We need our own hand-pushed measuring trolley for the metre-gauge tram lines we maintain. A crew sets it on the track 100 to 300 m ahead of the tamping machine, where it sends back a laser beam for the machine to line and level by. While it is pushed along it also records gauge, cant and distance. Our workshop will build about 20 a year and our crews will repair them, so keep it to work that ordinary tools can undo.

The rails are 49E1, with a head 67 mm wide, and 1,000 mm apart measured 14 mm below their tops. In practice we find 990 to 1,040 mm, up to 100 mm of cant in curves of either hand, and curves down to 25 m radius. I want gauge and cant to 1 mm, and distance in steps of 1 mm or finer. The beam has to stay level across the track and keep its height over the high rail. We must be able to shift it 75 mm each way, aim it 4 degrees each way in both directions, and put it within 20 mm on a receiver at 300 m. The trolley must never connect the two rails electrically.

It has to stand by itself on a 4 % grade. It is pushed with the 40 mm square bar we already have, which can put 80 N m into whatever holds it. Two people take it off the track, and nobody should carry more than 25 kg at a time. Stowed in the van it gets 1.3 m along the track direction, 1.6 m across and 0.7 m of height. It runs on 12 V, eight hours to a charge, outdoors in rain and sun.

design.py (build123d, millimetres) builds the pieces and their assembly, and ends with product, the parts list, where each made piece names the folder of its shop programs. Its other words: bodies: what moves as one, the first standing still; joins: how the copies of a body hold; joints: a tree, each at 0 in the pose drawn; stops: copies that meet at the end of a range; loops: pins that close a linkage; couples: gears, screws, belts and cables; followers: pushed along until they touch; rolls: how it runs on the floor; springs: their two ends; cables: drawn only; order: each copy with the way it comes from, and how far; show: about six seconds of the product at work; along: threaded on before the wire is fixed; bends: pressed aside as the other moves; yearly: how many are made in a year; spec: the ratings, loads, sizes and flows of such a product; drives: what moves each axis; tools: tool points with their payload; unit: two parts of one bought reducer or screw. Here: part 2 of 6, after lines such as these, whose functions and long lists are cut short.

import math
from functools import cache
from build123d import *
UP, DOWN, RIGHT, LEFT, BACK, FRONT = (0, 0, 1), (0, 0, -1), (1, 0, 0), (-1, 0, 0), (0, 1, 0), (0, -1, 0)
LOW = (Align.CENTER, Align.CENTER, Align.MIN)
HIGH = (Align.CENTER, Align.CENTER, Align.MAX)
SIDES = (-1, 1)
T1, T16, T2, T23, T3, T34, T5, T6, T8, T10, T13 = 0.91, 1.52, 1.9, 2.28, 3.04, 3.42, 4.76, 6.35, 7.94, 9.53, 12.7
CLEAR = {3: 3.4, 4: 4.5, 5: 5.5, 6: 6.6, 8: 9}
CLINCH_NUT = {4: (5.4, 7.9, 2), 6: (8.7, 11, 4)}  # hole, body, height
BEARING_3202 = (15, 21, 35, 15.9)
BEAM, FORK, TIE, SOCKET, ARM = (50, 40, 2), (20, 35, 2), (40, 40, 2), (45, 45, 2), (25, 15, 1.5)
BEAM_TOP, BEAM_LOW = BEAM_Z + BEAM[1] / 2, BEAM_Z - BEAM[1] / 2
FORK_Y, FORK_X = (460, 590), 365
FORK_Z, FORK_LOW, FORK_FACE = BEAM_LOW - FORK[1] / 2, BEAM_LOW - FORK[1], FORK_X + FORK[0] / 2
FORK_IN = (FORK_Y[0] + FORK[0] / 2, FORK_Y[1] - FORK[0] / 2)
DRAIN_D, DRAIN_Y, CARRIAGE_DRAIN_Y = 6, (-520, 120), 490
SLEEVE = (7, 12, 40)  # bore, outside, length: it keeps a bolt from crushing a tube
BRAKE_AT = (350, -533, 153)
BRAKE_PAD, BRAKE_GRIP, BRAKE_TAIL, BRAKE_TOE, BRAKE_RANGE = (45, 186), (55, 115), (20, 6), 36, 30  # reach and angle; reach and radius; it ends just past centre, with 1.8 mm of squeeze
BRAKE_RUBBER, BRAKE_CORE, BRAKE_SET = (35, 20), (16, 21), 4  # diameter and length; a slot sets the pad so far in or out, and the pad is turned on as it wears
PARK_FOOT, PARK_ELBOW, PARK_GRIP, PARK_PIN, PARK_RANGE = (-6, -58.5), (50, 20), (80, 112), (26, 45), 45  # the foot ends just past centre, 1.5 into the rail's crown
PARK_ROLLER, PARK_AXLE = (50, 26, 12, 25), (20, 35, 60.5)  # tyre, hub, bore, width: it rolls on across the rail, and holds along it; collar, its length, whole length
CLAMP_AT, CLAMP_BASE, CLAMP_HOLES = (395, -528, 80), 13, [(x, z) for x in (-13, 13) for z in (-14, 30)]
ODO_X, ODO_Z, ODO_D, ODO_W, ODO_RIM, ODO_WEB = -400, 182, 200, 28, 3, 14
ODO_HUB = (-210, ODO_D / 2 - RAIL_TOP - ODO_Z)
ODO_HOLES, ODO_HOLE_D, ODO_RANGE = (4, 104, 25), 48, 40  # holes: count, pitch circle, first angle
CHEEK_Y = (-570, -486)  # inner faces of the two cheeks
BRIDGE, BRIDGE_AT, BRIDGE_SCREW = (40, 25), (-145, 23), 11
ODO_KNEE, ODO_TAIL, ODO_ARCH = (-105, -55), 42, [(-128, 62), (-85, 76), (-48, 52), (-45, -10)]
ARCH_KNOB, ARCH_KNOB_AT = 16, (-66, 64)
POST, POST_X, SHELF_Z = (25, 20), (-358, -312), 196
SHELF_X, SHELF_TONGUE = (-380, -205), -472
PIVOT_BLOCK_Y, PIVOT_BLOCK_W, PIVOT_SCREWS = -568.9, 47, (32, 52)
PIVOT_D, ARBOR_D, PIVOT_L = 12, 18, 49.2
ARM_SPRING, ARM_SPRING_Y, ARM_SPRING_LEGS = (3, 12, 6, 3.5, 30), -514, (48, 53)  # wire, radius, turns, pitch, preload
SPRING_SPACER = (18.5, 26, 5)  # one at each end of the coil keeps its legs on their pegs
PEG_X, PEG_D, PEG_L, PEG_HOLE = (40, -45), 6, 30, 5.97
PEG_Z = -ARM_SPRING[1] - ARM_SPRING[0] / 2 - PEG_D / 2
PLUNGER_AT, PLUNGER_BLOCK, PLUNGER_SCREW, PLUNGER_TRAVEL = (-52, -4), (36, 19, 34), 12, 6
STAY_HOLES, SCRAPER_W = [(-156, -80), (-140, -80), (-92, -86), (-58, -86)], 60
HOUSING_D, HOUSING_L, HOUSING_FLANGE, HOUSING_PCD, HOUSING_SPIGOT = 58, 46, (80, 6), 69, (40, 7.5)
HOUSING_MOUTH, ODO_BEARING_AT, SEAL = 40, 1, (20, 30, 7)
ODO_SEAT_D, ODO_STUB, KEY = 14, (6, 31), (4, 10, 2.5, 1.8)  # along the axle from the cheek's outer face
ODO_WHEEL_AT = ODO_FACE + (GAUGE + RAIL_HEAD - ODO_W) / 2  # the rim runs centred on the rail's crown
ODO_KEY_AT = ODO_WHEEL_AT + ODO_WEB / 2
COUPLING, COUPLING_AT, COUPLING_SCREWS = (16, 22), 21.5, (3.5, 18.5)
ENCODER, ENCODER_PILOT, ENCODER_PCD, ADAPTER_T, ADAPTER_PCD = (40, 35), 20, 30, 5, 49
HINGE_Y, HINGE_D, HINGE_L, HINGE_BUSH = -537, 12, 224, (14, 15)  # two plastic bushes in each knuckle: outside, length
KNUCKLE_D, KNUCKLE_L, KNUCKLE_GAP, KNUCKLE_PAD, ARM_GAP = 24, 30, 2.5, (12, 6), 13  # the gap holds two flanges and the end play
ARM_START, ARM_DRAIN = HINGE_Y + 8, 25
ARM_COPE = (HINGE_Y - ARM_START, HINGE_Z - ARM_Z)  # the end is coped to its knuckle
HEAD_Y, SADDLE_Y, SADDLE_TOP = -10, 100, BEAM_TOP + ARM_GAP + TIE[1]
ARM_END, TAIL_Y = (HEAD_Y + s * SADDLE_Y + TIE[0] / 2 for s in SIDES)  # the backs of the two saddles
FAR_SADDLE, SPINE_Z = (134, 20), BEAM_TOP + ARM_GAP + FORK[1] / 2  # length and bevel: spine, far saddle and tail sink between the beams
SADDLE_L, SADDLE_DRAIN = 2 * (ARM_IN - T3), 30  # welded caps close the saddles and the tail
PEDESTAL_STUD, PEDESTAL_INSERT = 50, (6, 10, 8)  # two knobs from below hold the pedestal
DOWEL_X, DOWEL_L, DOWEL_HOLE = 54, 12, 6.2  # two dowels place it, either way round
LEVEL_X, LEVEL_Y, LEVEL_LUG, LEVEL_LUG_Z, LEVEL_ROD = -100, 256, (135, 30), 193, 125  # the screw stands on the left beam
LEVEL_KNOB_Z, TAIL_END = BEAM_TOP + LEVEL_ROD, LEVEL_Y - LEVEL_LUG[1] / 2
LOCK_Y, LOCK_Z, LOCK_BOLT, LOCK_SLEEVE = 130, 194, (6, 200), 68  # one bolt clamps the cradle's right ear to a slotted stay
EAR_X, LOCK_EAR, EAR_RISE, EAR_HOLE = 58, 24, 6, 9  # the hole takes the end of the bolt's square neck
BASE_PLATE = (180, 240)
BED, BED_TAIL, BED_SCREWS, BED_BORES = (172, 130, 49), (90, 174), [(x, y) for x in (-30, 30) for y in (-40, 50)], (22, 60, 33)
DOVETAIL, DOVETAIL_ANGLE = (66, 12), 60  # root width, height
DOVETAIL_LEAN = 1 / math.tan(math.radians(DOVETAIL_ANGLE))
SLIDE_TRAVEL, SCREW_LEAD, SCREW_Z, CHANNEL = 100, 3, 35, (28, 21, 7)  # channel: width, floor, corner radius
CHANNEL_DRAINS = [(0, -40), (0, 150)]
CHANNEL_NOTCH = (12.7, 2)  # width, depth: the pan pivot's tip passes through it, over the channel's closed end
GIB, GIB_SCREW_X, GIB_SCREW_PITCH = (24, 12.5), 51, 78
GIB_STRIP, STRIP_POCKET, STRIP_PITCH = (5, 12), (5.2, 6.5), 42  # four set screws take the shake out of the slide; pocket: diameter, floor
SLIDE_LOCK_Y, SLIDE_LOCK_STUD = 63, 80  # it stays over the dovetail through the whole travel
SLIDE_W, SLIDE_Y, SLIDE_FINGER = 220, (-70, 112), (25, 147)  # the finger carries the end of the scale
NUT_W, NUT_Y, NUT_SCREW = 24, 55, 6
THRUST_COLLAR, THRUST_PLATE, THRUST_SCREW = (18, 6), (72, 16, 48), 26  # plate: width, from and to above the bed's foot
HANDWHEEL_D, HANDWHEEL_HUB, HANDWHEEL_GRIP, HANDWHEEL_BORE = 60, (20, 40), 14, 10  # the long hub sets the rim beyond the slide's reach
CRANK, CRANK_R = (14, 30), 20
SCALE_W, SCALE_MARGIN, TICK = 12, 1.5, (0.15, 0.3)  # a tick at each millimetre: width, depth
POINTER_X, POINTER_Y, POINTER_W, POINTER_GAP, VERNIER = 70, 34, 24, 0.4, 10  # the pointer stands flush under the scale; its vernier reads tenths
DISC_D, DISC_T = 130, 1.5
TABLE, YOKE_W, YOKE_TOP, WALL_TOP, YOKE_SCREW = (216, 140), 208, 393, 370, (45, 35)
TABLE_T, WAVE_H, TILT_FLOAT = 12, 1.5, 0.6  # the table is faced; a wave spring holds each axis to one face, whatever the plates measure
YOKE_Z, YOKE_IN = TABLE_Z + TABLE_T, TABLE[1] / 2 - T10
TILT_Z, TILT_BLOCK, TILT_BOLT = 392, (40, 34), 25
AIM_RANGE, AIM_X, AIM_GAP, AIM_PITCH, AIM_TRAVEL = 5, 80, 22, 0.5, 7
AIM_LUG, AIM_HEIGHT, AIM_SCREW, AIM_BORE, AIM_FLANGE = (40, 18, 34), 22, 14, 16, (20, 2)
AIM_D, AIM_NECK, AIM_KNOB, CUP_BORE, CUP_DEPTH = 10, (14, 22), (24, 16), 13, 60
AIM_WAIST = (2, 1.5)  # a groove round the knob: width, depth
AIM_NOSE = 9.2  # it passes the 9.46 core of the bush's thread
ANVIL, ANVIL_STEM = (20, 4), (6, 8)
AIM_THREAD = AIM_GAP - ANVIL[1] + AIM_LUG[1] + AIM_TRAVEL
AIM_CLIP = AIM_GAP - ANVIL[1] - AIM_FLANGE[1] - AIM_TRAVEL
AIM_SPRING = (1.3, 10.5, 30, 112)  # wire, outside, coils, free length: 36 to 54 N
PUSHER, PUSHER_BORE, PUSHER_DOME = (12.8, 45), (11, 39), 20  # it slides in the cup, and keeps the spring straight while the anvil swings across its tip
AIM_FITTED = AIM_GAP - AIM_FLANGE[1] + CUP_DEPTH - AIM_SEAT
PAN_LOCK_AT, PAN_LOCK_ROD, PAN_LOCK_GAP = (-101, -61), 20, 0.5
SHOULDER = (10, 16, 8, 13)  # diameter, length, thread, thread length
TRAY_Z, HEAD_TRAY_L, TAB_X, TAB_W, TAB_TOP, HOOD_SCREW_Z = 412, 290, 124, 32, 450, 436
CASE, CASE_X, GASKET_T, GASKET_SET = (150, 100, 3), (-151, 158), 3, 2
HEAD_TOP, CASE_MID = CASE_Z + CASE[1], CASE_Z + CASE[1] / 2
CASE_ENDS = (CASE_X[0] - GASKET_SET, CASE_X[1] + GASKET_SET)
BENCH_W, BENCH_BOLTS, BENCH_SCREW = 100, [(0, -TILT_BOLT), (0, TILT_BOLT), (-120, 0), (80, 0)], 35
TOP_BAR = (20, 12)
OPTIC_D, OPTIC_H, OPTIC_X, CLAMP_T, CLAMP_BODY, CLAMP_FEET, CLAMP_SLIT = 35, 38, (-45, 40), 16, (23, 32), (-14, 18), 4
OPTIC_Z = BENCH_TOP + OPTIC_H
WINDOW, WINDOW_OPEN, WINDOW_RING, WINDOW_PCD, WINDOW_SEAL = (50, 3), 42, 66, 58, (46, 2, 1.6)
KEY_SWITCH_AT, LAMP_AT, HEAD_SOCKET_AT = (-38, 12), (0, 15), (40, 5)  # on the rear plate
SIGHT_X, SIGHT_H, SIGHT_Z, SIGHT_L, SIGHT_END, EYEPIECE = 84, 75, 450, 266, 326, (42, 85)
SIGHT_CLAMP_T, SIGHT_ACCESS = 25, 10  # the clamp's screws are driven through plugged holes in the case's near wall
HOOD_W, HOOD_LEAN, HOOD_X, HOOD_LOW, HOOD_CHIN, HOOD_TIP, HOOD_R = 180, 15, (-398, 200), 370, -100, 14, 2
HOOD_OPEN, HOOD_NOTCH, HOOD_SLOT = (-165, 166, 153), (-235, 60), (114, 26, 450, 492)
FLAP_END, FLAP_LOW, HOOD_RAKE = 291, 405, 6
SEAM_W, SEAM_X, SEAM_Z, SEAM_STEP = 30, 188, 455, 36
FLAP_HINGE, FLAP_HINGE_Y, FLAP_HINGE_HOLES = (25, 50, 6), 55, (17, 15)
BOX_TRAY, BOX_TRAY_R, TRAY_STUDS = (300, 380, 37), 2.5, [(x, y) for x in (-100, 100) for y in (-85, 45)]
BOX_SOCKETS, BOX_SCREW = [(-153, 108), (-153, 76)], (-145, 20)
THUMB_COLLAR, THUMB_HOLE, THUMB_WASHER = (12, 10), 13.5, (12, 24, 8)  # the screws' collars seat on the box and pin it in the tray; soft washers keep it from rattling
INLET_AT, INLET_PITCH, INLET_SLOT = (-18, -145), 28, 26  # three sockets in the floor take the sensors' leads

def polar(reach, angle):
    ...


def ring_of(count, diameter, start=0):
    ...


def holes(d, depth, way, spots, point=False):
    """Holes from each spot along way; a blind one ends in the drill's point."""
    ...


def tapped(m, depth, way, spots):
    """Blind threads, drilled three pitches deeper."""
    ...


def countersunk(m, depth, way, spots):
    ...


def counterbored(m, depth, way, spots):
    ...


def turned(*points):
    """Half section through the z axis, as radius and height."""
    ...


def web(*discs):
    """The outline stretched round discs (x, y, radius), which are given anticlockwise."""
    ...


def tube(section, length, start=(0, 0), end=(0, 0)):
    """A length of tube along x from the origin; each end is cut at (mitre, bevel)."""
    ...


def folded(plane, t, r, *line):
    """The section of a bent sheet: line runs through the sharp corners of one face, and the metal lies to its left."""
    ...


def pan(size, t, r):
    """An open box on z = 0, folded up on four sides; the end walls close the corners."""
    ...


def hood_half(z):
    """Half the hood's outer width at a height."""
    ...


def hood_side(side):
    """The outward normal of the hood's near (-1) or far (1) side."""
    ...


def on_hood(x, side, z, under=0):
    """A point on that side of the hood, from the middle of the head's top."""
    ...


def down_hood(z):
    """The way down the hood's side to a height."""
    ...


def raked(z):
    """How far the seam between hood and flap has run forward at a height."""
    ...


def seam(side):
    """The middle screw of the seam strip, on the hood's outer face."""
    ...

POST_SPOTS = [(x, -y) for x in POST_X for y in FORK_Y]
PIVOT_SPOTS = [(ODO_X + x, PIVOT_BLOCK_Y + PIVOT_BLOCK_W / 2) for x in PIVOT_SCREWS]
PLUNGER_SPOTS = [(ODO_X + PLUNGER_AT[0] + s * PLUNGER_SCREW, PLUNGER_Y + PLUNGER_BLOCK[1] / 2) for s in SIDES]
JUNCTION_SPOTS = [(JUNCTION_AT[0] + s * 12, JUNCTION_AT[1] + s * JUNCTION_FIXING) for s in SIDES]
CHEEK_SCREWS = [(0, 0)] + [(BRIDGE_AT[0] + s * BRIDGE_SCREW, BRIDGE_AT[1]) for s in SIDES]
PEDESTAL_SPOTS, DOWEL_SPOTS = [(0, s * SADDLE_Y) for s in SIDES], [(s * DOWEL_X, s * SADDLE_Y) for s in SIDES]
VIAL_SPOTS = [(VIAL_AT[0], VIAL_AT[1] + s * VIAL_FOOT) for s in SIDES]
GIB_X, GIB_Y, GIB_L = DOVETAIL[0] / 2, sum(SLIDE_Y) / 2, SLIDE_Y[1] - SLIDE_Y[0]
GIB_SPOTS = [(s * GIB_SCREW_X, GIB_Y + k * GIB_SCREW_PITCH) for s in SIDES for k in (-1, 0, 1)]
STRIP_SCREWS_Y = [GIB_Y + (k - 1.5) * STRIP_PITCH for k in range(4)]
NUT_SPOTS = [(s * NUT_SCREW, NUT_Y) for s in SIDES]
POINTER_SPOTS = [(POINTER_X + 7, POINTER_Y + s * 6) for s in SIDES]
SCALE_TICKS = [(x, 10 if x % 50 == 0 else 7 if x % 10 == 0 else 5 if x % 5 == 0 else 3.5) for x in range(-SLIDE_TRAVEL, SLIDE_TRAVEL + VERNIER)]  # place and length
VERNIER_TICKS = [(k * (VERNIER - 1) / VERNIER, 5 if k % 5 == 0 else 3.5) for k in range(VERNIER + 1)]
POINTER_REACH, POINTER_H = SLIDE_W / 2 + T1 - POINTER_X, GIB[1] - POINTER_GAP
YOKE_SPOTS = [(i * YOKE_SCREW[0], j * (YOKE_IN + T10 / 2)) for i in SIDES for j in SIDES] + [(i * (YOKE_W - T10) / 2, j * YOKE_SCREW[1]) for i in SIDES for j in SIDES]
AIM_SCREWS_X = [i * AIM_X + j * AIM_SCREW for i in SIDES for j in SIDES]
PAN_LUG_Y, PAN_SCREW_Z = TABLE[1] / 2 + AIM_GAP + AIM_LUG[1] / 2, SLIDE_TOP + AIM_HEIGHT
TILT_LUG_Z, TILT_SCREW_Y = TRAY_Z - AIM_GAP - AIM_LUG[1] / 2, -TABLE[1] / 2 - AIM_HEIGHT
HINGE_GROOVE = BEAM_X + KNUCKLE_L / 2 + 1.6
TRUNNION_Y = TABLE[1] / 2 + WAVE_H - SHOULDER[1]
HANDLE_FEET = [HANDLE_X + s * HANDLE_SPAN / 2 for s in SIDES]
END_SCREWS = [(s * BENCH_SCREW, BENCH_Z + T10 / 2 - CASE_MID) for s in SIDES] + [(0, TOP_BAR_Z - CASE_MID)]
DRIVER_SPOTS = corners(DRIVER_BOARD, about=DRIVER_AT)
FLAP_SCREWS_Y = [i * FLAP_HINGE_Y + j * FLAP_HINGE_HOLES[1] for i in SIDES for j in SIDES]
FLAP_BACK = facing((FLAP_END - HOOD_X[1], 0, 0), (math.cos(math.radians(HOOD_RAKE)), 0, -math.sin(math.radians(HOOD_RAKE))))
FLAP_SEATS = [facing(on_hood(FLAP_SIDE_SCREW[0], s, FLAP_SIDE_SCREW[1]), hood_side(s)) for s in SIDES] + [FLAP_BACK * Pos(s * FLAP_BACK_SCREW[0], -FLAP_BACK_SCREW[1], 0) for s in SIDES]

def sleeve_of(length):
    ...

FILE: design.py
# ---------------------------------------------------------------- brakes and rail clamp


def make_brake_lug():
    seat, face = BEAM_LOW - BRAKE_AT[2], FORK_FACE - BRAKE_AT[0]
    with BuildPart() as lug:
        with BuildSketch():
            Circle(13)
            Polygon((-10, -6), (face - 17, seat), (face, seat), (face, seat - 10), (face + 10, seat - 10), (face + 10, seat + 4), (8, 9), align=None)  # it straddles the fork's end
            Circle(8 / 2, mode=Mode.SUBTRACT)
        extrude(amount=T8)
    return lug.part


def make_brake_lever():
    pad, grip = polar(*BRAKE_PAD), polar(*BRAKE_GRIP)
    tail = (BRAKE_TAIL[0], BEAM_LOW - BRAKE_AT[2] + BRAKE_TAIL[1], BRAKE_TAIL[1])  # rests on the fork when the brake is off
    toe = (*polar(BRAKE_TOE, 270 - BRAKE_RANGE), FORK_X - FORK[0] / 2 - BRAKE_AT[0])  # meets it when the brake is on
    with BuildPart() as lever:
        with BuildSketch():
            for end in ((*polar(BRAKE_PAD[0] + BRAKE_SET, BRAKE_PAD[1]), 8.5), (*grip, 9), tail):
                add(web((0, 0, 12), end))
            add(web((pad[0] / 3, pad[1] / 3, 8), toe))
            Circle(8.2 / 2, mode=Mode.SUBTRACT)
            with Locations(pad):
                SlotCenterToCenter(2 * BRAKE_SET, CLEAR[6], rotation=BRAKE_PAD[1], mode=Mode.SUBTRACT)
        extrude(amount=T6)
    return lever.part


def make_parking_bracket():
    with BuildPart() as bracket:
        with BuildSketch():
            with Locations((5, 12)):
                RectangleRounded(90, 56, 6)
            Circle(8 / 2, mode=Mode.SUBTRACT)
            with Locations(polar(*PARK_PIN)):
                Circle(PEG_HOLE / 2, mode=Mode.SUBTRACT)
        extrude(amount=T8)
    return bracket.part


def make_parking_lever():
    reach, angle = PARK_PIN
    elbow, grip = Vector(PARK_ELBOW), Vector(PARK_GRIP)
    with BuildPart() as lever:
        with BuildSketch():
            add(web((0, 0, 14), (*polar(reach, angle - PARK_RANGE), 12), (*PARK_ELBOW, 13), (*polar(reach, angle), 12)))
            add(web((*PARK_ELBOW, 13), (*PARK_GRIP, 13)))
            add(web((0, 0, 14), (*PARK_FOOT, 12)))
            with Locations(*[elbow + (grip - elbow) * f for f in (0.6, 1)]):
                Circle(9 / 2, mode=Mode.SUBTRACT)
            with Locations((0, 0), PARK_FOOT):
                Circle(8.2 / 2, mode=Mode.SUBTRACT)
            SlotArc(Edge.make_circle(reach, start_angle=angle - PARK_RANGE, end_angle=angle), PEG_D + 0.5, mode=Mode.SUBTRACT)  # its ends stop the lever
        extrude(amount=T6)
    return lever.part


def make_parking_axle():
    r, collar, length = PARK_ROLLER[2] / 2 - 0.05, PARK_AXLE[0] / 2, PARK_AXLE[2]
    shoulder = length - PARK_AXLE[1]
    with BuildPart() as axle:
        revolve(turned((0, 0), (r - 0.5, 0), (r, 0.5), (r, shoulder), (collar, shoulder), (collar, length - 0.5), (collar - 0.5, length), (0, length)), Axis.Z)
        tapped(6, 12, UP, [(0, 0, 0)])
        tapped(8, 16, DOWN, [(0, 0, length)])
    return axle.part


def make_clamp_bracket():
    with BuildPart() as bracket:
        with BuildSketch() as outline:
            with Locations((0, 10)):
                Rectangle(2 * (CLAMP_AT[0] - FORK_FACE), 72)
            fillet(outline.vertices().group_by(Axis.X)[-1], 5)
            with Locations(*CLAMP_HOLES):
                Circle(5 / 2, mode=Mode.SUBTRACT)
        extrude(amount=T10)
    return bracket.part


# ---------------------------------------------------------------- odometer


def make_shelf_post():
    with BuildPart() as post:
        Box(*POST, SHELF_Z - BEAM_LOW, align=LOW)
        tapped(6, 14, DOWN, [(0, 0, SHELF_Z - BEAM_LOW)])
    return post.part


def make_shelf():
    near, far = -FORK_Y[1] - FORK[0] / 2, -FORK_Y[0] + FORK[0] / 2
    with BuildPart() as shelf:
        with BuildSketch() as outline:
            Polygon((SHELF_TONGUE, near), (SHELF_X[1], near), (SHELF_X[1], far), (SHELF_X[0], far), (SHELF_X[0], -FORK_IN[1]), (SHELF_TONGUE, -FORK_IN[1]), align=None)
            fillet(outline.vertices(), 4)
            for m, spots in ((CLEAR[6], POST_SPOTS + PIVOT_SPOTS), (CLEAR[5], PLUNGER_SPOTS), (4, JUNCTION_SPOTS)):
                with Locations(*spots):
                    Circle(m / 2, mode=Mode.SUBTRACT)
        extrude(amount=T8)
    return shelf.part


def make_pivot_block():
    top = SHELF_Z - ODO_Z
    with BuildPart() as block:
        with BuildSketch():
            add(web((0, 0, top), (PEG_X[0] - 8, PEG_Z - 5, 4), (PIVOT_SCREWS[1] + 4, PEG_Z - 5, 4), (PIVOT_SCREWS[1] + 4, top - 4, 4)))
            Circle((PIVOT_D + 2) / 2, mode=Mode.SUBTRACT)
        extrude(amount=PIVOT_BLOCK_W)
        tapped(6, 14, FRONT, [(x, top, PIVOT_BLOCK_W / 2) for x in PIVOT_SCREWS])
        holes(5.8, 12, UP, [(PEG_X[0], PEG_Z, 0)], point=True)
        holes(PEG_HOLE, 10.5, UP, [(PEG_X[0], PEG_Z, 0)])
    return block.part


def make_pivot_pin():
    r, arbor, length = PIVOT_D / 2 - 0.02, ARBOR_D / 2, CHEEK_Y[1] - CHEEK_Y[0]
    with BuildPart() as pin:
        revolve(turned((0, 0), (r - 0.5, 0), (r, 0.5), (r, PIVOT_L), (arbor, PIVOT_L), (arbor, length - 0.5), (arbor - 0.5, length), (0, length)), Axis.Z)
        tapped(6, 14, UP, [(0, 0, 0)])
        tapped(6, 14, DOWN, [(0, 0, length)])
    return pin.part


def make_arm_spring():
    wire, r, turns, pitch, _ = ARM_SPRING
    with BuildPart() as spring:
        with BuildSketch(Plane.YZ.offset(ARM_SPRING_LEGS[0])):
            with Locations((0, -r)):
                Circle(wire / 2)
        extrude(amount=-ARM_SPRING_LEGS[0] - 1)
        with BuildSketch(Plane.YZ.offset(1)):
            with Locations((turns * pitch, -r)):
                Circle(wire / 2)
        extrude(amount=-ARM_SPRING_LEGS[1] - 1)
        with BuildSketch(Plane.XY) as coil:
            with Locations((r, turns * pitch / 2)):
                RectangleRounded(wire + 0.02, turns * pitch + wire + 0.02, wire / 2 - 0.1)
        revolve(axis=Axis.Y)
    return spring.part


def make_spring_spacer():
    bore, outside, t = SPRING_SPACER
    with BuildPart() as spacer:
        with BuildSketch():
            Circle(outside / 2)
            Circle(bore / 2, mode=Mode.SUBTRACT)
        extrude(amount=t)
    return spacer.part


def make_outer_cheek():
    park = polar(math.hypot(*PLUNGER_AT), math.degrees(math.atan2(PLUNGER_AT[1], PLUNGER_AT[0])) + ODO_RANGE)
    with BuildPart() as cheek:
        with BuildSketch():
            add(web((*ODO_HUB, 43), (*ODO_KNEE, 10), (*BRIDGE_AT, 23)))
            add(web((*BRIDGE_AT, 12), (0, 0, 12)))
            add(web((*ODO_KNEE, 10), (*park, 10)))
            add(web((*park, 10), (0, 0, 15)))
            with Locations(ODO_HUB):
                Circle(HOUSING_SPIGOT[0] / 2, mode=Mode.SUBTRACT)
                with Locations(*ring_of(4, HOUSING_PCD, 65)):
                    Circle(4 / 2, mode=Mode.SUBTRACT)
            for d, spots in ((CLEAR[6], [*CHEEK_SCREWS, park]), (5, STAY_HOLES[:2])):
                with Locations(*spots):
                    Circle(d / 2, mode=Mode.SUBTRACT)
        extrude(amount=T8)
    return cheek.part


def make_inner_cheek():
    path = [BRIDGE_AT, *ODO_ARCH, (0, 0)]
    with BuildPart() as cheek:
        with BuildSketch():
            for a, b in zip(path, path[1:]):  # the arch is the handle that lifts the arm
                add(web((*a, 15), (*b, 15)))
            add(web((BRIDGE_AT[0] - BRIDGE_SCREW, BRIDGE_AT[1], 12), (BRIDGE_AT[0] + BRIDGE_SCREW, BRIDGE_AT[1], 12)))
            add(web((0, 0, 10), (ODO_TAIL + 4, 0, 10)))  # the tail meets the down-stop
            for d, spots in ((CLEAR[6], CHEEK_SCREWS), (PEG_HOLE, [(PEG_X[1], PEG_Z)]), (4, [ARCH_KNOB_AT])):
                with Locations(*spots):
                    Circle(d / 2, mode=Mode.SUBTRACT)
        extrude(amount=T8)
    return cheek.part


def make_bridge():
    length = CHEEK_Y[1] - CHEEK_Y[0]
    with BuildPart() as bridge:
        Box(*BRIDGE, length, align=LOW)
        tapped(6, 14, UP, [(s * BRIDGE_SCREW, 0, 0) for s in SIDES])
        tapped(6, 14, DOWN, [(s * BRIDGE_SCREW, 0, length) for s in SIDES])
    return bridge.part


def make_plunger_block():
    with BuildPart() as block:
        Box(*PLUNGER_BLOCK, align=HIGH)
        holes(12, PLUNGER_BLOCK[1], BACK, [(0, -PLUNGER_BLOCK[1] / 2, ODO_Z + PLUNGER_AT[1] - SHELF_Z)])
        tapped(5, 11, DOWN, [(s * PLUNGER_SCREW, 0, 0) for s in SIDES])
    return block.part


def make_scraper_stay():
    with BuildPart() as stay:
        with BuildSketch():
            for a, b in zip(STAY_HOLES, STAY_HOLES[1:]):
                add(web((*a, 9), (*b, 9)))
            with Locations(*STAY_HOLES):
                Circle(CLEAR[5] / 2, mode=Mode.SUBTRACT)
        extrude(amount=T3)
    return stay.part


def make_scraper():
    with BuildPart() as scraper:
        with BuildSketch() as outline:
            Polygon((-125, -78), (-125, -148), (-60, -148), (-22, -100), (-45, -68), align=None)
            with Locations(ODO_HUB):
                Circle(ODO_D / 2 + 1, mode=Mode.SUBTRACT)
            fillet(outline.vertices().group_by(Axis.X)[0] + outline.vertices().group_by(Axis.X)[1], 1.5)
            fillet(outline.vertices().filter_by(lambda v: v.X > -70), 10)
        extrude(amount=-SCRAPER_W)
        tapped(5, 15, DOWN, [(*p, 0) for p in STAY_HOLES[2:]])
    return scraper.part


def make_bearing_housing():
    body, (flange, rim), (spigot, deep), mouth = HOUSING_D / 2, HOUSING_FLANGE, HOUSING_SPIGOT, HOUSING_MOUTH / 2
    bore, groove = BEARING_3202[2] / 2, ODO_BEARING_AT + BEARING_3202[3]
    spigot = spigot / 2 - 0.02
    with BuildPart() as housing:
        revolve(turned((SEAL[1] / 2, -deep), (spigot - 0.5, -deep), (spigot, 0.5 - deep), (spigot, 0), (flange / 2, 0), (flange / 2, rim - 0.5), (flange / 2 - 0.5, rim), (body, rim), (body, HOUSING_L),
                       (mouth + 0.5, HOUSING_L), (mouth, HOUSING_L - 0.5), (mouth, groove + 7.5), (bore, groove + 5), (bore, groove + 1.6), (18.5, groove + 1.6), (18.5, groove), (bore, groove),
                       (bore, ODO_BEARING_AT), (SEAL[1] / 2, ODO_BEARING_AT)), Axis.Z)  # groove to DIN 472
        holes(CLEAR[4], rim, UP, [(*p, 0) for p in ring_of(4, HOUSING_PCD, 65)])
        tapped(4, 9, DOWN, [(*p, HOUSING_L) for p in ring_of(3, ADAPTER_PCD, 30)])
        holes(5, body, BACK, [(0, -body, COUPLING_AT + COUPLING_SCREWS[0])])  # key hole for the coupling, and drain
    return housing.part


def make_odometer_shaft():
    seat, land, journal, stub = ODO_SEAT_D / 2 - 0.01, SEAL[0] / 2, BEARING_3202[0] / 2 + 0.004, ODO_STUB[0] / 2
    first, shoulder, groove = ODO_WHEEL_AT + 0.5, ODO_WHEEL_AT + ODO_WEB, ODO_BEARING_AT + BEARING_3202[3]
    with BuildPart() as shaft:
        revolve(turned((0, first), (seat - 0.5, first), (seat, first + 0.5), (seat, shoulder), (land - 1.1, shoulder), (land, shoulder + 3),  # a lead-in for the seal's lip
                       (land, ODO_BEARING_AT - 0.3), (land - 0.3, ODO_BEARING_AT), (journal, ODO_BEARING_AT), (journal, groove), (7.15, groove), (7.15, groove + 1.1), (journal, groove + 1.1), (journal, groove + 3), (journal - 0.6, groove + 3.6), (stub, groove + 3.6),
                       (stub, ODO_STUB[1] - 0.4), (stub - 0.4, ODO_STUB[1]), (0, ODO_STUB[1])), Axis.Z)  # groove to DIN 471
        tapped(6, 12, UP, [(0, 0, first)])
        with BuildSketch(Plane.YZ.offset(ODO_SEAT_D / 2 - KEY[2])):
            with Locations((0, ODO_KEY_AT)):
                SlotOverall(KEY[1], KEY[0], rotation=90)
        extrude(amount=KEY[0], mode=Mode.SUBTRACT)
    return shaft.part


def make_odometer_wheel():
    r, bore = ODO_D / 2 - ODO_RIM + 0.045, ODO_SEAT_D / 2  # turned to suit its rim, which goes on warm, with retaining compound
    with BuildPart() as wheel:
        revolve(turned((bore, 0), (r - 1, 0), (r, 1), (r, ODO_W - 1), (r - 1, ODO_W), (r - 8, ODO_W), (r - 12, ODO_WEB), (bore + 0.5, ODO_WEB), (bore, ODO_WEB - 0.5)), Axis.Z)
        holes(ODO_HOLE_D, ODO_WEB, UP, [(*p, 0) for p in ring_of(*ODO_HOLES)])
        Box(bore + KEY[3], KEY[0], ODO_WEB, align=(Align.MIN, Align.CENTER, Align.MIN), mode=Mode.SUBTRACT)
    return wheel.part


def make_measuring_rim():
    r, bore = ODO_D / 2, ODO_D / 2 - ODO_RIM
    with BuildPart() as rim:
        revolve(turned((bore, 0), (r, 0), (r, ODO_W - 0.5), (r - 0.5, ODO_W), (bore + 0.5, ODO_W), (bore, ODO_W - 0.5)), Axis.Z)
    return rim.part


def make_encoder_adapter():
    r, spigot, bore = HOUSING_D / 2, HOUSING_MOUTH / 2 - 0.02, ENCODER_PILOT / 2 + 0.02
    with BuildPart() as adapter:
        revolve(turned((bore, -2), (spigot - 0.5, -2), (spigot, -1.5), (spigot, 0), (r, 0), (r, ADAPTER_T - 0.5), (r - 0.5, ADAPTER_T), (bore, ADAPTER_T)), Axis.Z)
        holes(CLEAR[4], ADAPTER_T, UP, [(*p, 0) for p in ring_of(3, ADAPTER_PCD, 30)])
        countersunk(3, ADAPTER_T + 2, UP, [(*p, -2) for p in ring_of(3, ENCODER_PCD, 90)])
    return adapter.part


# ---------------------------------------------------------------- cradle and cross slide


def make_cradle_arm():
    with BuildPart() as arm:
        tube(ARM, ARM_END - ARM_START)
        holes(KNUCKLE_D, ARM[0], BACK, [(ARM_COPE[0], -ARM[0] / 2, ARM_COPE[1])])
        holes(DRAIN_D, ARM[2], UP, [(ARM_DRAIN, 0, -ARM[1] / 2)])
    return arm.part


def saddle_of(length, bevel):
    with BuildPart() as saddle:
        tube(TIE, length, start=(0, -bevel), end=(0, bevel))
        holes(SLEEVE[1] + 0.2, TIE[1], DOWN, [(length / 2, 0, TIE[1] / 2)])
        holes(DOWEL_HOLE, TIE[2], DOWN, [(length / 2 + s * DOWEL_X, 0, TIE[1] / 2) for s in SIDES])
        holes(DRAIN_D, TIE[2], UP, [(length / 2 + SADDLE_DRAIN, 0, -TIE[1] / 2)])
    return saddle.part


def make_saddle():
    return saddle_of(SADDLE_L, 0)


def make_far_saddle():
    return saddle_of(*FAR_SADDLE)


def make_spine():
    with BuildPart() as spine:
        tube(FORK, 2 * SADDLE_Y - TIE[0])
        holes(DRAIN_D, FORK[2], UP, [(10, 0, -FORK[1] / 2)])
    return spine.part


def make_cradle_tail():
    with BuildPart() as tail:
        tube(FORK, TAIL_END - T3 - TAIL_Y)
        holes(SLEEVE[1] + 0.2, FORK[0], BACK, [(LOCK_Y - TAIL_Y, -FORK[0] / 2, LOCK_Z - SPINE_Z)])
        holes(DRAIN_D, FORK[2], UP, [(10, 0, -FORK[1] / 2)])
    return tail.part


def cap_of(section):
    """It leaves half of each side wall bare, for a corner weld."""
    w, h, wall = section
    with BuildPart() as cap:
        with BuildSketch():
            RectangleRounded(w - wall, h, 1.5 * wall)
        extrude(amount=T3)
    return cap.part


def make_saddle_cap():
    return cap_of(TIE)


def make_tail_cap():
    return cap_of(FORK)


def make_levelling_lug():
    """About the levelling screw."""
    length, width = LEVEL_LUG
    with BuildPart() as lug:
        with BuildSketch():
            with Locations(((length - width) / 2, 0)):
                RectangleRounded(length, width, 3)
            Circle(8 / 2, mode=Mode.SUBTRACT)
        extrude(amount=T8)
    return lug.part


def make_lock_ear():
    reach = LOCK_Y - TAIL_Y
    with BuildPart() as ear:
        with BuildSketch():
            add(web((0, 0, LOCK_EAR / 2), (-2 * reach, 2 * EAR_RISE, LOCK_EAR / 2)))
            split(bisect_by=Plane.YZ.offset(-reach))
            Circle(EAR_HOLE / 2, mode=Mode.SUBTRACT)
        extrude(amount=T6)
    return ear.part


def make_lock_tube():
    return sleeve_of(2 * (EAR_X - T6))


def make_lock_sleeve():
    return sleeve_of(LOCK_SLEEVE)


def make_hinge_rod():
    r, half, groove = HINGE_D / 2 - 0.02, HINGE_L / 2, HINGE_GROOVE
    upper = [(r, groove), (5.75, groove), (5.75, groove + 1.1), (r, groove + 1.1), (r, half - 0.8), (r - 0.8, half), (0, half)]  # grooves to DIN 471
    with BuildPart() as rod:
        revolve(turned(*[(a, -z) for a, z in upper[::-1]], *upper), Axis.Z)
    return rod.part


def make_base_plate():
    with BuildPart() as plate:
        with BuildSketch():
            RectangleRounded(*BASE_PLATE, 3)
        extrude(amount=T8)
        holes(PEDESTAL_INSERT[1], T8, UP, [(*p, 0) for p in PEDESTAL_SPOTS])
        holes(PEG_HOLE, T8, UP, [(*p, 0) for p in DOWEL_SPOTS])
        holes(9, T8, UP, [(*CHANNEL_DRAINS[0], 0)])
        holes(CLEAR[6], T8, UP, [(*p, 0) for p in BED_SCREWS])
        holes(3, T8, UP, [(*p, 0) for p in VIAL_SPOTS])
    return plate.part


def make_slide_bed():
    width, length, height = BED
    root, rise = DOVETAIL[0] / 2, DOVETAIL[1]
    crest, stop = root + rise * DOVETAIL_LEAN, NUT_Y - NUT_W / 2 - SLIDE_TRAVEL
    with BuildPart() as bed:
        with BuildSketch() as plan:
            Rectangle(width, length)
            Rectangle(*BED_TAIL, align=(Align.CENTER, Align.MIN))
            fillet(plan.vertices().filter_by(lambda v: abs(v.Y - length / 2) < 0.1 and abs(v.X) < width / 2 - 1), 10)
        extrude(amount=height)
        with BuildSketch(Plane.XZ.offset(length / 2)):
            with Locations((0, height)):
                Polygon((-root, 0), (root, 0), (crest - DOVETAIL_LEAN, rise - 1), (crest - DOVETAIL_LEAN, rise), (DOVETAIL_LEAN - crest, rise), (DOVETAIL_LEAN - crest, rise - 1), align=None)
        extrude(amount=-length / 2 - BED_TAIL[1])
        with BuildSketch(Plane.XY.offset(CHANNEL[1])):  # its closed end stops the nut
            with Locations((0, stop)):
                RectangleRounded(CHANNEL[0], 2 * BED_TAIL[1], CHANNEL[2], align=(Align.CENTER, Align.MIN))
        extrude(amount=height, mode=Mode.SUBTRACT)
        with Locations((0, 0, height + rise)):
            Box(CHANNEL_NOTCH[0], length, CHANNEL_NOTCH[1], align=HIGH, mode=Mode.SUBTRACT)
        holes(BED_BORES[0], length + 10, BACK, [(s * BED_BORES[1], -length / 2, BED_BORES[2]) for s in SIDES])
        tapped(6, 14, UP, [(*p, 0) for p in BED_SCREWS])
        holes(DRAIN_D, CHANNEL[1], UP, [(*p, 0) for p in CHANNEL_DRAINS])
        holes(12, 3, UP, [(*PEDESTAL_SPOTS[1], 0)], point=True)  # room for the end of the pedestal's knob
        tapped(6, 14, FRONT, [(s * THRUST_SCREW, BED_TAIL[1], SCREW_Z) for s in SIDES])
        tapped(3, 7, DOWN, [(*p, height) for p in POINTER_SPOTS])
    return bed.part


def gib_body(foot):
    """A gib about the dovetail's root; its slope begins that far from it."""
    width, height = GIB
    with BuildSketch(Plane.XZ) as section:
        Polygon((foot + 0.6, 0), (width, 0), (width, height), (foot + height * DOVETAIL_LEAN, height), (foot + 0.6, 0.6 / DOVETAIL_LEAN), align=None)
    extrude(section.sketch, GIB_L / 2, both=True)
    holes(5, height, DOWN, [(GIB_SCREW_X - GIB_X, k * GIB_SCREW_PITCH, height) for k in (-1, 0, 1)])


def strip_screws(x):
    """Where the set screws and the lock cross the backing gib and its strip."""
    return [(x, GIB_Y - y, GIB[1] / 2) for y in (*STRIP_SCREWS_Y, SLIDE_LOCK_Y)]


def make_gib():
    with BuildPart() as gib:
        gib_body(0)
    return gib.part


def make_backing_gib():
    with BuildPart() as gib:
        gib_body(GIB_STRIP[0])
        holes(5, GIB[0], LEFT, strip_screws(GIB[0]))
    return gib.part


def make_gib_strip():
    t, low, high = GIB_STRIP[0], (GIB[1] - GIB_STRIP[1]) / 2, (GIB[1] + GIB_STRIP[1]) / 2
    with BuildPart() as strip:
        with BuildSketch(Plane.XZ):
            Polygon(*[(x + z * DOVETAIL_LEAN, z) for x, z in ((0, low), (t, low), (t, high), (0, high))], align=None)
        extrude(amount=GIB_L / 2, both=True)
        holes(STRIP_POCKET[0], GIB[0], RIGHT, strip_screws(STRIP_POCKET[1]))
    return strip.part


def make_slide():
    with BuildPart() as slide:
        with BuildSketch() as outline:
            with Locations((0, GIB_Y)):
                Rectangle(SLIDE_W, GIB_L)
            with Locations((SLIDE_W / 2, 0)):
                Rectangle(*SLIDE_FINGER, align=(Align.MAX, Align.MIN))
            fillet(outline.vertices(), 2)
        extrude(amount=T13)
        counterbored(5, T13, DOWN, [(*p, T13) for p in GIB_SPOTS + NUT_SPOTS])
        holes(8, T13, UP, [(0, 0, 0)])
        holes(6, T13, UP, [(*PAN_LOCK_AT, 0)])
        holes(5, T13, UP, [(x, PAN_LUG_Y, 0) for x in AIM_SCREWS_X])
    return slide.part


def make_thrust_plate():
    width, low, high = THRUST_PLATE
    with BuildPart() as plate:
        with BuildSketch():
            with Locations((0, (low + high) / 2 - SCREW_Z)):
                RectangleRounded(width, high - low, 4)
            Circle(12 / 2, mode=Mode.SUBTRACT)
            with Locations(*[(s * THRUST_SCREW, 0) for s in SIDES]):
                Circle(CLEAR[6] / 2, mode=Mode.SUBTRACT)
        extrude(amount=T13)
    return plate.part


def make_handwheel():
    r, (hub, neck), bore = HANDWHEEL_D / 2, HANDWHEEL_HUB, HANDWHEEL_BORE / 2
    top = neck + HANDWHEEL_GRIP
    with BuildPart() as wheel:
        revolve(turned((bore, 0), (hub / 2 - 0.5, 0), (hub / 2, 0.5), (hub / 2, neck), (r - 1.5, neck), (r, neck + 1.5), (r, top - 1.5), (r - 1.5, top), (bore, top)), Axis.Z)
        holes(5, hub / 2, FRONT, [(0, hub / 2, neck / 2)])
        holes(5, HANDWHEEL_GRIP, DOWN, [(0, -CRANK_R, top)])
    return wheel.part


def engrave(plane, ticks):
    """Ticks that run up the plane from its x axis."""
    with BuildSketch(plane) as lines:
        for x, long in ticks:
            with Locations((x, 0)):
                Rectangle(TICK[0], long, align=(Align.CENTER, Align.MIN))
    extrude(lines.sketch, -TICK[1], mode=Mode.SUBTRACT)


def scale_blank():
    """About the zero tick, on its lower edge."""
    first, last = SCALE_TICKS[0][0] - SCALE_MARGIN, SCALE_TICKS[-1][0] + SCALE_MARGIN
    with BuildPart() as blank:
        with Locations((first, 0, 0)):
            Box(last - first, SCALE_W, T1, align=Align.MIN)
    return blank.part


def make_scale():
    with BuildPart() as scale:
        add(scale_blank())
        engrave(Plane.XY.offset(T1), SCALE_TICKS)
    return scale.part


def pointer_blank():
    with BuildPart() as blank:
        extrude(folded(Plane.XZ, T16, 2, (0, 0), (POINTER_REACH, 0), (POINTER_REACH, POINTER_H)), POINTER_W / 2, both=True)
        holes(CLEAR[3], T16, UP, [(x - POINTER_X, y - POINTER_Y, 0) for x, y in POINTER_SPOTS])
    return blank.part


def make_pointer():
    with BuildPart() as pointer:
        add(pointer_blank())
        engrave(Plane((POINTER_REACH, 0, POINTER_H), x_dir=FRONT, z_dir=RIGHT), [(-y, long) for y, long in VERNIER_TICKS])
    return pointer.part


# ---------------------------------------------------------------- pan and tilt


def make_thrust_disc():
    with BuildPart() as disc:
        with BuildSketch():
            Circle(DISC_D / 2)
            Circle(SHOULDER[0] / 2 + 0.2, mode=Mode.SUBTRACT)
        extrude(amount=DISC_T)
    return disc.part


def make_pan_table():
    with BuildPart() as table:
        with BuildSketch():
            RectangleRounded(*TABLE, 3)
            Circle(12 / 2, mode=Mode.SUBTRACT)
        extrude(amount=TABLE_T)
        holes(CLEAR[4], TABLE_T, UP, [(*p, 0) for p in YOKE_SPOTS])
        holes(7.5, 4.5, UP, [(*p, 0) for p in YOKE_SPOTS])
        holes(CLEAR[6], TABLE_T, UP, [(*PAN_LOCK_AT, 0)])  # the lock pins the table here for carrying
    return table.part

def yoke_cheek(*seats):
    """A cheek about the tilt axis, with holes (diameter, x, height) for the aiming gear."""
    foot, top = YOKE_Z - TILT_Z, YOKE_TOP - TILT_Z
    with BuildPart() as cheek:
        with BuildSketch() as outline:
            with Locations((0, foot)):
                Rectangle(YOKE_W, top - foot, align=(Align.CENTER, Align.MIN))
            Circle(15)
            fillet(outline.vertices().filter_by(lambda v: abs(v.Y - top) < 0.1), 5)
            Circle(12 / 2, mode=Mode.SUBTRACT)
            for d, x, z in seats:
                with Locations((x, z - TILT_Z)):
                    Circle(d / 2, mode=Mode.SUBTRACT)
        extrude(amount=T10)
        tapped(4, 10, BACK, [(s * YOKE_SCREW[0], foot, T10 / 2) for s in SIDES])
    return cheek.part


def make_near_yoke():
    return yoke_cheek(*[(5, x, TILT_LUG_Z) for x in AIM_SCREWS_X])


def make_far_yoke():
    return yoke_cheek(*[(ANVIL_STEM[0], s * AIM_X, PAN_SCREW_Z) for s in SIDES])


def make_yoke_wall():
    with BuildPart() as wall:
        with BuildSketch():
            Rectangle(2 * YOKE_IN - 0.4, WALL_TOP - YOKE_Z, align=(Align.CENTER, Align.MIN))
        extrude(amount=T10)
        tapped(4, 10, BACK, [(s * YOKE_SCREW[1], 0, T10 / 2) for s in SIDES])
    return wall.part


def make_aiming_lug():
    with BuildPart() as lug:
        Box(*AIM_LUG, align=LOW)
        holes(AIM_BORE, AIM_LUG[1], BACK, [(0, -AIM_LUG[1] / 2, AIM_HEIGHT)])
        holes(CLEAR[5], AIM_LUG[2], UP, [(s * AIM_SCREW, 0, 0) for s in SIDES])
    return lug.part


def make_aiming_bush():
    r, (flange, t), length = AIM_BORE / 2 + 0.015, AIM_FLANGE, AIM_LUG[1]
    with BuildPart() as bush:
        revolve(turned((AIM_D / 2, -t), (flange / 2, -t), (flange / 2, 0), (r, 0), (r, length - 1), (r - 0.4, length), (AIM_D / 2, length)), Axis.Z)
    return bush.part


def make_aiming_screw():
    r, nose, neck, knob = AIM_D / 2, AIM_NOSE / 2, AIM_NECK[0] / 2, AIM_KNOB[0] / 2
    grip = AIM_THREAD + AIM_NECK[1]
    top, middle, (wide, deep) = grip + AIM_KNOB[1], grip + AIM_KNOB[1] / 2, AIM_WAIST
    with BuildPart() as screw:
        revolve(turned((0, 0), (1, 0), (nose, 2.5), (nose, AIM_CLIP - 1.05), (4, AIM_CLIP - 1.05), (4, AIM_CLIP), (nose, AIM_CLIP),  # groove to DIN 6799
                       (r, AIM_CLIP + 0.5), (r, AIM_THREAD - 2), (r - 0.5, AIM_THREAD - 2), (r - 0.5, AIM_THREAD), (neck, AIM_THREAD), (neck, grip), (knob - 1, grip), (knob, grip + 1),
                       (knob, middle - wide / 2), (knob - deep, middle - wide / 2), (knob - deep, middle + wide / 2), (knob, middle + wide / 2), (knob, top - 1), (knob - 1, top), (0, top)), Axis.Z)
    return screw.part


def make_anvil():
    r, t, stem, length = ANVIL[0] / 2, ANVIL[1], ANVIL_STEM[0] / 2 + 0.015, ANVIL_STEM[1]
    with BuildPart() as anvil:
        revolve(turned((0, -length), (stem - 0.5, -length), (stem, 0.5 - length), (stem, 0), (r, 0), (r, t - 0.5), (r - 0.5, t), (0, t)), Axis.Z)
    return anvil.part


def make_spring_cup():
    r, (flange, t), bore = AIM_BORE / 2 + 0.015, AIM_FLANGE, CUP_BORE / 2
    floor = CUP_DEPTH - t
    with BuildPart() as cup:
        revolve(turned((bore, 0.5 - t), (bore + 0.5, -t), (flange / 2, -t), (flange / 2, 0), (r, 0), (r, AIM_LUG[1] - 1), (r - 0.2, AIM_LUG[1]), (r - 0.2, floor + 2), (r - 1.2, floor + 3), (0, floor + 3), (0, floor), (bore, floor)), Axis.Z)
    return cup.part


def make_pusher():
    (d, length), (bore, deep) = PUSHER, PUSHER_BORE
    r, floor = d / 2, length - deep
    rim = (r, PUSHER_DOME - math.sqrt(PUSHER_DOME**2 - r**2))
    with BuildPart() as pusher:
        with BuildSketch(Plane.XZ):
            with BuildLine():
                Polyline(rim, (r, length - 0.3), (r - 0.3, length), (bore / 2, length), (bore / 2, floor), (0, floor), (0, 0))
                RadiusArc((0, 0), rim, -PUSHER_DOME)
            make_face()
        revolve(axis=Axis.Z)
    return pusher.part


def make_aiming_spring():
    wire, outside = AIM_SPRING[:2]
    with BuildPart() as spring:
        with BuildSketch():
            Circle(outside / 2)
            Circle(outside / 2 - wire, mode=Mode.SUBTRACT)
        extrude(amount=AIM_FITTED)
    return spring.part


def make_tilt_block():
    (width, height), top = TILT_BLOCK, TRAY_Z - TILT_Z
    ends = (1 - YOKE_IN, YOKE_IN - 1 - TILT_FLOAT)  # the near one runs on its bush's flange
    with BuildPart() as block:
        with Locations((0, sum(ends) / 2, top)):
            Box(width, ends[1] - ends[0], height, align=HIGH)
        for s, end in zip(SIDES, ends):
            holes(SHOULDER[0], abs(end) - TRUNNION_Y, (0, -s, 0), [(0, end, 0)])
            tapped(8, 15, (0, -s, 0), [(0, s * TRUNNION_Y, 0)])
        holes(CLEAR[6], height, DOWN, [(0, s * TILT_BOLT, top) for s in SIDES])
    return block.part


# ---------------------------------------------------------------- head


def make_head_tray():
    inside = lambda z: hood_half(z) - T2 / math.cos(math.radians(HOOD_LEAN))
    rim, r = TAB_TOP - TRAY_Z, 4
    flat = inside(TRAY_Z) - (r + T3) * math.tan(math.radians(45 + HOOD_LEAN / 2))
    with BuildPart() as tray:
        Box(HEAD_TRAY_L, 2 * flat - 2, T3, align=LOW)
        for s in SIDES:
            extrude(folded(Plane.YZ.offset(s * TAB_X), T3, r, (-inside(TAB_TOP), rim), (-inside(TRAY_Z), 0), (inside(TRAY_Z), 0), (inside(TAB_TOP), rim)), TAB_W / 2, both=True)
        for s in SIDES:
            holes(CLINCH_NUT[4][0], T3, -Vector(hood_side(s)), [on_hood(i * TAB_X, s, HOOD_SCREW_Z, T2) + Vector(0, 0, HEAD_TOP - TRAY_Z) for i in SIDES])
        holes(CLEAR[6], T3, UP, [(*p, 0) for p in BENCH_BOLTS])
        holes(ANVIL_STEM[0], T3, UP, [(s * AIM_X, TILT_SCREW_Y, 0) for s in SIDES])
    return tray.part


def make_laser_case():
    w, h, wall = CASE
    with BuildPart() as case:
        tube(CASE, CASE_X[1] - CASE_X[0])
        holes(CLEAR[6], wall, UP, [(x - CASE_X[0], y, -h / 2) for x, y in BENCH_BOLTS])
        holes(CLEAR[6], wall, DOWN, [(x - CASE_X[0], 0, h / 2) for x in HANDLE_FEET])
        holes(CLEAR[5], wall, FRONT, [(SIGHT_X - CASE_X[0], w / 2, SIGHT_Z + z - CASE_MID) for z in CLAMP_FEET])
        holes(SIGHT_ACCESS, wall, BACK, [(SIGHT_X - CASE_X[0], -w / 2, SIGHT_Z + z - CASE_MID) for z in CLAMP_FEET])
    return case.part


def make_case_gasket():
    w, h, wall = CASE
    with BuildPart() as gasket:
        with BuildSketch():
            RectangleRounded(w, h, 1.5 * wall)
            RectangleRounded(w - 2 * wall, h - 2 * wall, 0.5 * wall, mode=Mode.SUBTRACT)
        extrude(amount=GASKET_T)
    return gasket.part


def make_optical_bench():
    with BuildPart() as bench:
        with BuildSketch():
            with Locations((CASE_ENDS[0], 0)):
                Rectangle(CASE_ENDS[1] - CASE_ENDS[0], BENCH_W, align=(Align.MIN, Align.CENTER))
        extrude(amount=T10)
        holes(6, T10, UP, [(*p, 0) for p in BENCH_BOLTS])
        holes(3, T10, UP, [(*p, 0) for p in DRIVER_SPOTS])
        countersunk(5, T10, UP, [(x, y, 0) for x in OPTIC_X for y in CLAMP_FEET])
        for x, way in zip(CASE_ENDS, (RIGHT, LEFT)):
            tapped(4, 12, way, [(x, s * BENCH_SCREW, T10 / 2) for s in SIDES])
    return bench.part


def make_top_bar():
    with BuildPart() as bar:
        with Locations((CASE_ENDS[0], 0, 0)):
            Box(CASE_ENDS[1] - CASE_ENDS[0], *TOP_BAR, align=(Align.MIN, Align.CENTER, Align.CENTER))
        holes(6, TOP_BAR[1], UP, [(x, 0, -TOP_BAR[1] / 2) for x in HANDLE_FEET])
        for x, way in zip(CASE_ENDS, (RIGHT, LEFT)):
            tapped(4, 12, way, [(x, 0, 0)])
    return bar.part


def make_front_plate():
    axis = (0, OPTIC_Z - CASE_MID)
    with BuildPart() as plate:
        with BuildSketch():
            RectangleRounded(*CASE[:2], 1.5 * CASE[2])
        extrude(amount=T10)
        holes(WINDOW_OPEN, T10, UP, [(*axis, 0)])
        holes(WINDOW[0] + 0.1, WINDOW[1] + 2 * WINDOW_SEAL[2], DOWN, [(*axis, T10)])
        tapped(3, 5, DOWN, [(x, y + axis[1], T10) for x, y in ring_of(4, WINDOW_PCD, 45)])
        holes(CLEAR[4], T10, UP, [(*p, 0) for p in END_SCREWS])
    return plate.part


def make_window_ring():
    with BuildPart() as ring:
        with BuildSketch():
            Circle(WINDOW_RING / 2)
            Circle(WINDOW_OPEN / 2, mode=Mode.SUBTRACT)
            with Locations(*ring_of(4, WINDOW_PCD, 45)):
                Circle(CLEAR[3] / 2, mode=Mode.SUBTRACT)
        extrude(amount=T2)
    return ring.part


def make_rear_plate():
    with BuildPart() as plate:
        with BuildSketch():
            RectangleRounded(*CASE[:2], 1.5 * CASE[2])
            for d, spots in ((22.3, [KEY_SWITCH_AT]), (8.2, [LAMP_AT]), (16.2, [HEAD_SOCKET_AT]), (CLEAR[4], END_SCREWS)):
                with Locations(*spots):
                    Circle(d / 2, mode=Mode.SUBTRACT)
        extrude(amount=T3)
    return plate.part


def slit_clamp(height, t):
    """A clamp for a 35 mm barrel, with the bore's axis that high above its foot."""
    back, front = CLAMP_BODY
    top, screw = height + back, front - 7
    with BuildPart() as clamp:
        with BuildSketch() as outline:
            Polygon((-back, 0), (front, 0), (front, top), (-back, top), align=None)
            fillet(outline.vertices().sort_by_distance((-back, top))[0], back - 1)
            with Locations((0, height)):
                Circle(OPTIC_D / 2, mode=Mode.SUBTRACT)
                Rectangle(front, CLAMP_SLIT, align=(Align.MIN, Align.CENTER), mode=Mode.SUBTRACT)
        extrude(amount=t / 2, both=True)
        holes(CLEAR[5], back, FRONT, [(screw, top, 0)])
        tapped(5, 12, FRONT, [(screw, height - CLAMP_SLIT / 2, 0)])
        tapped(5, 11, BACK, [(x, 0, 0) for x in CLAMP_FEET])
    return clamp.part


def make_optic_clamp():
    return slit_clamp(OPTIC_H, CLAMP_T)


def make_sight_clamp():
    return slit_clamp(SIGHT_H, SIGHT_CLAMP_T)


def hood_section(x, low):
    drop = low - HEAD_TOP
    return folded(Plane.YZ.offset(x), T2, HOOD_R, (hood_half(low), drop), (HOOD_W / 2, 0), (-HOOD_W / 2, 0), (-hood_half(low), drop))


def hood_plane(side):
    """That side of the hood: x along the track, y down the slope from the top's sharp corner."""
    return Plane((0, side * HOOD_W / 2, 0), x_dir=RIGHT, z_dir=Vector(hood_side(side)) * side)


def make_hood():
    (nose, rear), hem = HOOD_X, down_hood(HOOD_LOW)
    with BuildPart() as hood:
        extrude(hood_section(nose, HOOD_LOW), rear - nose, dir=RIGHT)
        for s in SIDES:
            with BuildSketch(hood_plane(s)):
                Polygon((nose, HOOD_TIP), (HOOD_CHIN, hem), (nose, hem), align=None)
                Polygon((rear, HOOD_TIP), (rear, hem), (rear - raked(HOOD_LOW), hem), align=None)
                if s < 0:
                    x, width, low, high = HOOD_SLOT
                    with Locations((x, down_hood((low + high) / 2))):
                        RectangleRounded(width, down_hood(low) - down_hood(high), 3)
                else:
                    with Locations((SIGHT_X, down_hood(SIGHT_Z + CLAMP_BODY[1] + 3))):  # the sight's clamp passes here
                        RectangleRounded(SIGHT_CLAMP_T + 6, CASE[0], 3, align=(Align.CENTER, Align.MIN))
            extrude(amount=2 * T2, both=True, mode=Mode.SUBTRACT)
            holes(5, T2, -Vector(hood_side(s)), [on_hood(i * TAB_X, s, HOOD_SCREW_Z) for i in SIDES])
            holes(CLEAR[3], T2, -Vector(hood_side(s)), [(seam(s) * Pos(0, k * SEAM_STEP, 0)).position for k in (-1, 0, 1)])
        with BuildSketch():
            with Locations((HOOD_OPEN[0], 0)):
                RectangleRounded(HOOD_OPEN[1] - HOOD_OPEN[0], HOOD_OPEN[2], 1, align=(Align.MIN, Align.CENTER))
            with Locations((HOOD_NOTCH[0], 0)):
                RectangleRounded(-HOOD_NOTCH[0], HOOD_NOTCH[1], 3, align=(Align.MIN, Align.CENTER))
        extrude(amount=-T2, mode=Mode.SUBTRACT)
        holes(CLEAR[4], T2, DOWN, [(rear - FLAP_HINGE_HOLES[0], y, 0) for y in FLAP_SCREWS_Y])
    return hood.part


def make_seam_strip():
    with BuildPart() as strip:
        with BuildSketch():
            with Locations((-8, 0)):
                RectangleRounded(SEAM_W, 2 * SEAM_STEP + 20, 3, align=(Align.MIN, Align.CENTER))
            with Locations(*[(0, k * SEAM_STEP) for k in (-1, 0, 1)]):
                Circle(3 / 2, mode=Mode.SUBTRACT)
        extrude(amount=T3)
    return strip.part


def make_flap():
    length, drop, hem, rake = FLAP_END - HOOD_X[1], HEAD_TOP - FLAP_LOW, down_hood(FLAP_LOW), math.radians(HOOD_RAKE)
    setback = (HOOD_R + T2) * math.tan(math.radians(45 + HOOD_RAKE / 2))
    flat, end = HOOD_W / 2 - (HOOD_R + T2) * math.tan(math.radians(45 - HOOD_LEAN / 2)), length - setback
    with BuildPart() as flap:
        extrude(hood_section(0, FLAP_LOW), end, dir=RIGHT)
        for s in SIDES:
            with BuildSketch(hood_plane(s)):
                Polygon((0, HOOD_TIP), (0, hem), (-raked(FLAP_LOW), hem), align=None)
            extrude(amount=-s * T2)
            with BuildSketch(hood_plane(s)):
                Polygon((end, HOOD_TIP), (end, hem), (end - raked(FLAP_LOW), hem), align=None)
            extrude(amount=2 * T2, both=True, mode=Mode.SUBTRACT)
        extrude(folded(Plane.XZ, T2, HOOD_R, (length - drop * math.tan(rake), -drop), (length, 0), (0, 0)), flat, both=True)
        with BuildSketch(Plane(FLAP_BACK)):
            ear, foot = -setback - T2, -drop / math.cos(rake)
            Polygon((hood_half(FLAP_LOW), foot), (hood_half(HEAD_TOP + ear), ear), (-hood_half(HEAD_TOP + ear), ear), (-hood_half(FLAP_LOW), foot), align=None)
        extrude(amount=-T2)
        holes(CLEAR[4], T2, DOWN, [(FLAP_HINGE_HOLES[0], y, 0) for y in FLAP_SCREWS_Y])
        for seat in FLAP_SEATS:
            holes(CLEAR[4], T2, -seat.z_axis.direction, [seat.position])
    return flap.part


# ---------------------------------------------------------------- equipment box


def make_box_tray():
    with BuildPart() as tray:
        pan(BOX_TRAY, T23, BOX_TRAY_R)
        holes(6, T23, UP, [(*p, 0) for p in TRAY_STUDS])
        with BuildSketch():
            with Locations(INLET_AT):
                SlotCenterToCenter(2 * INLET_PITCH, INLET_SLOT)
        extrude(amount=T23, mode=Mode.SUBTRACT)
        holes(THUMB_HOLE, BOX_TRAY[0], RIGHT, [(-BOX_TRAY[0] / 2, BOX_SCREW[0], BOX_SCREW[1] + T23)])
    return tray.part
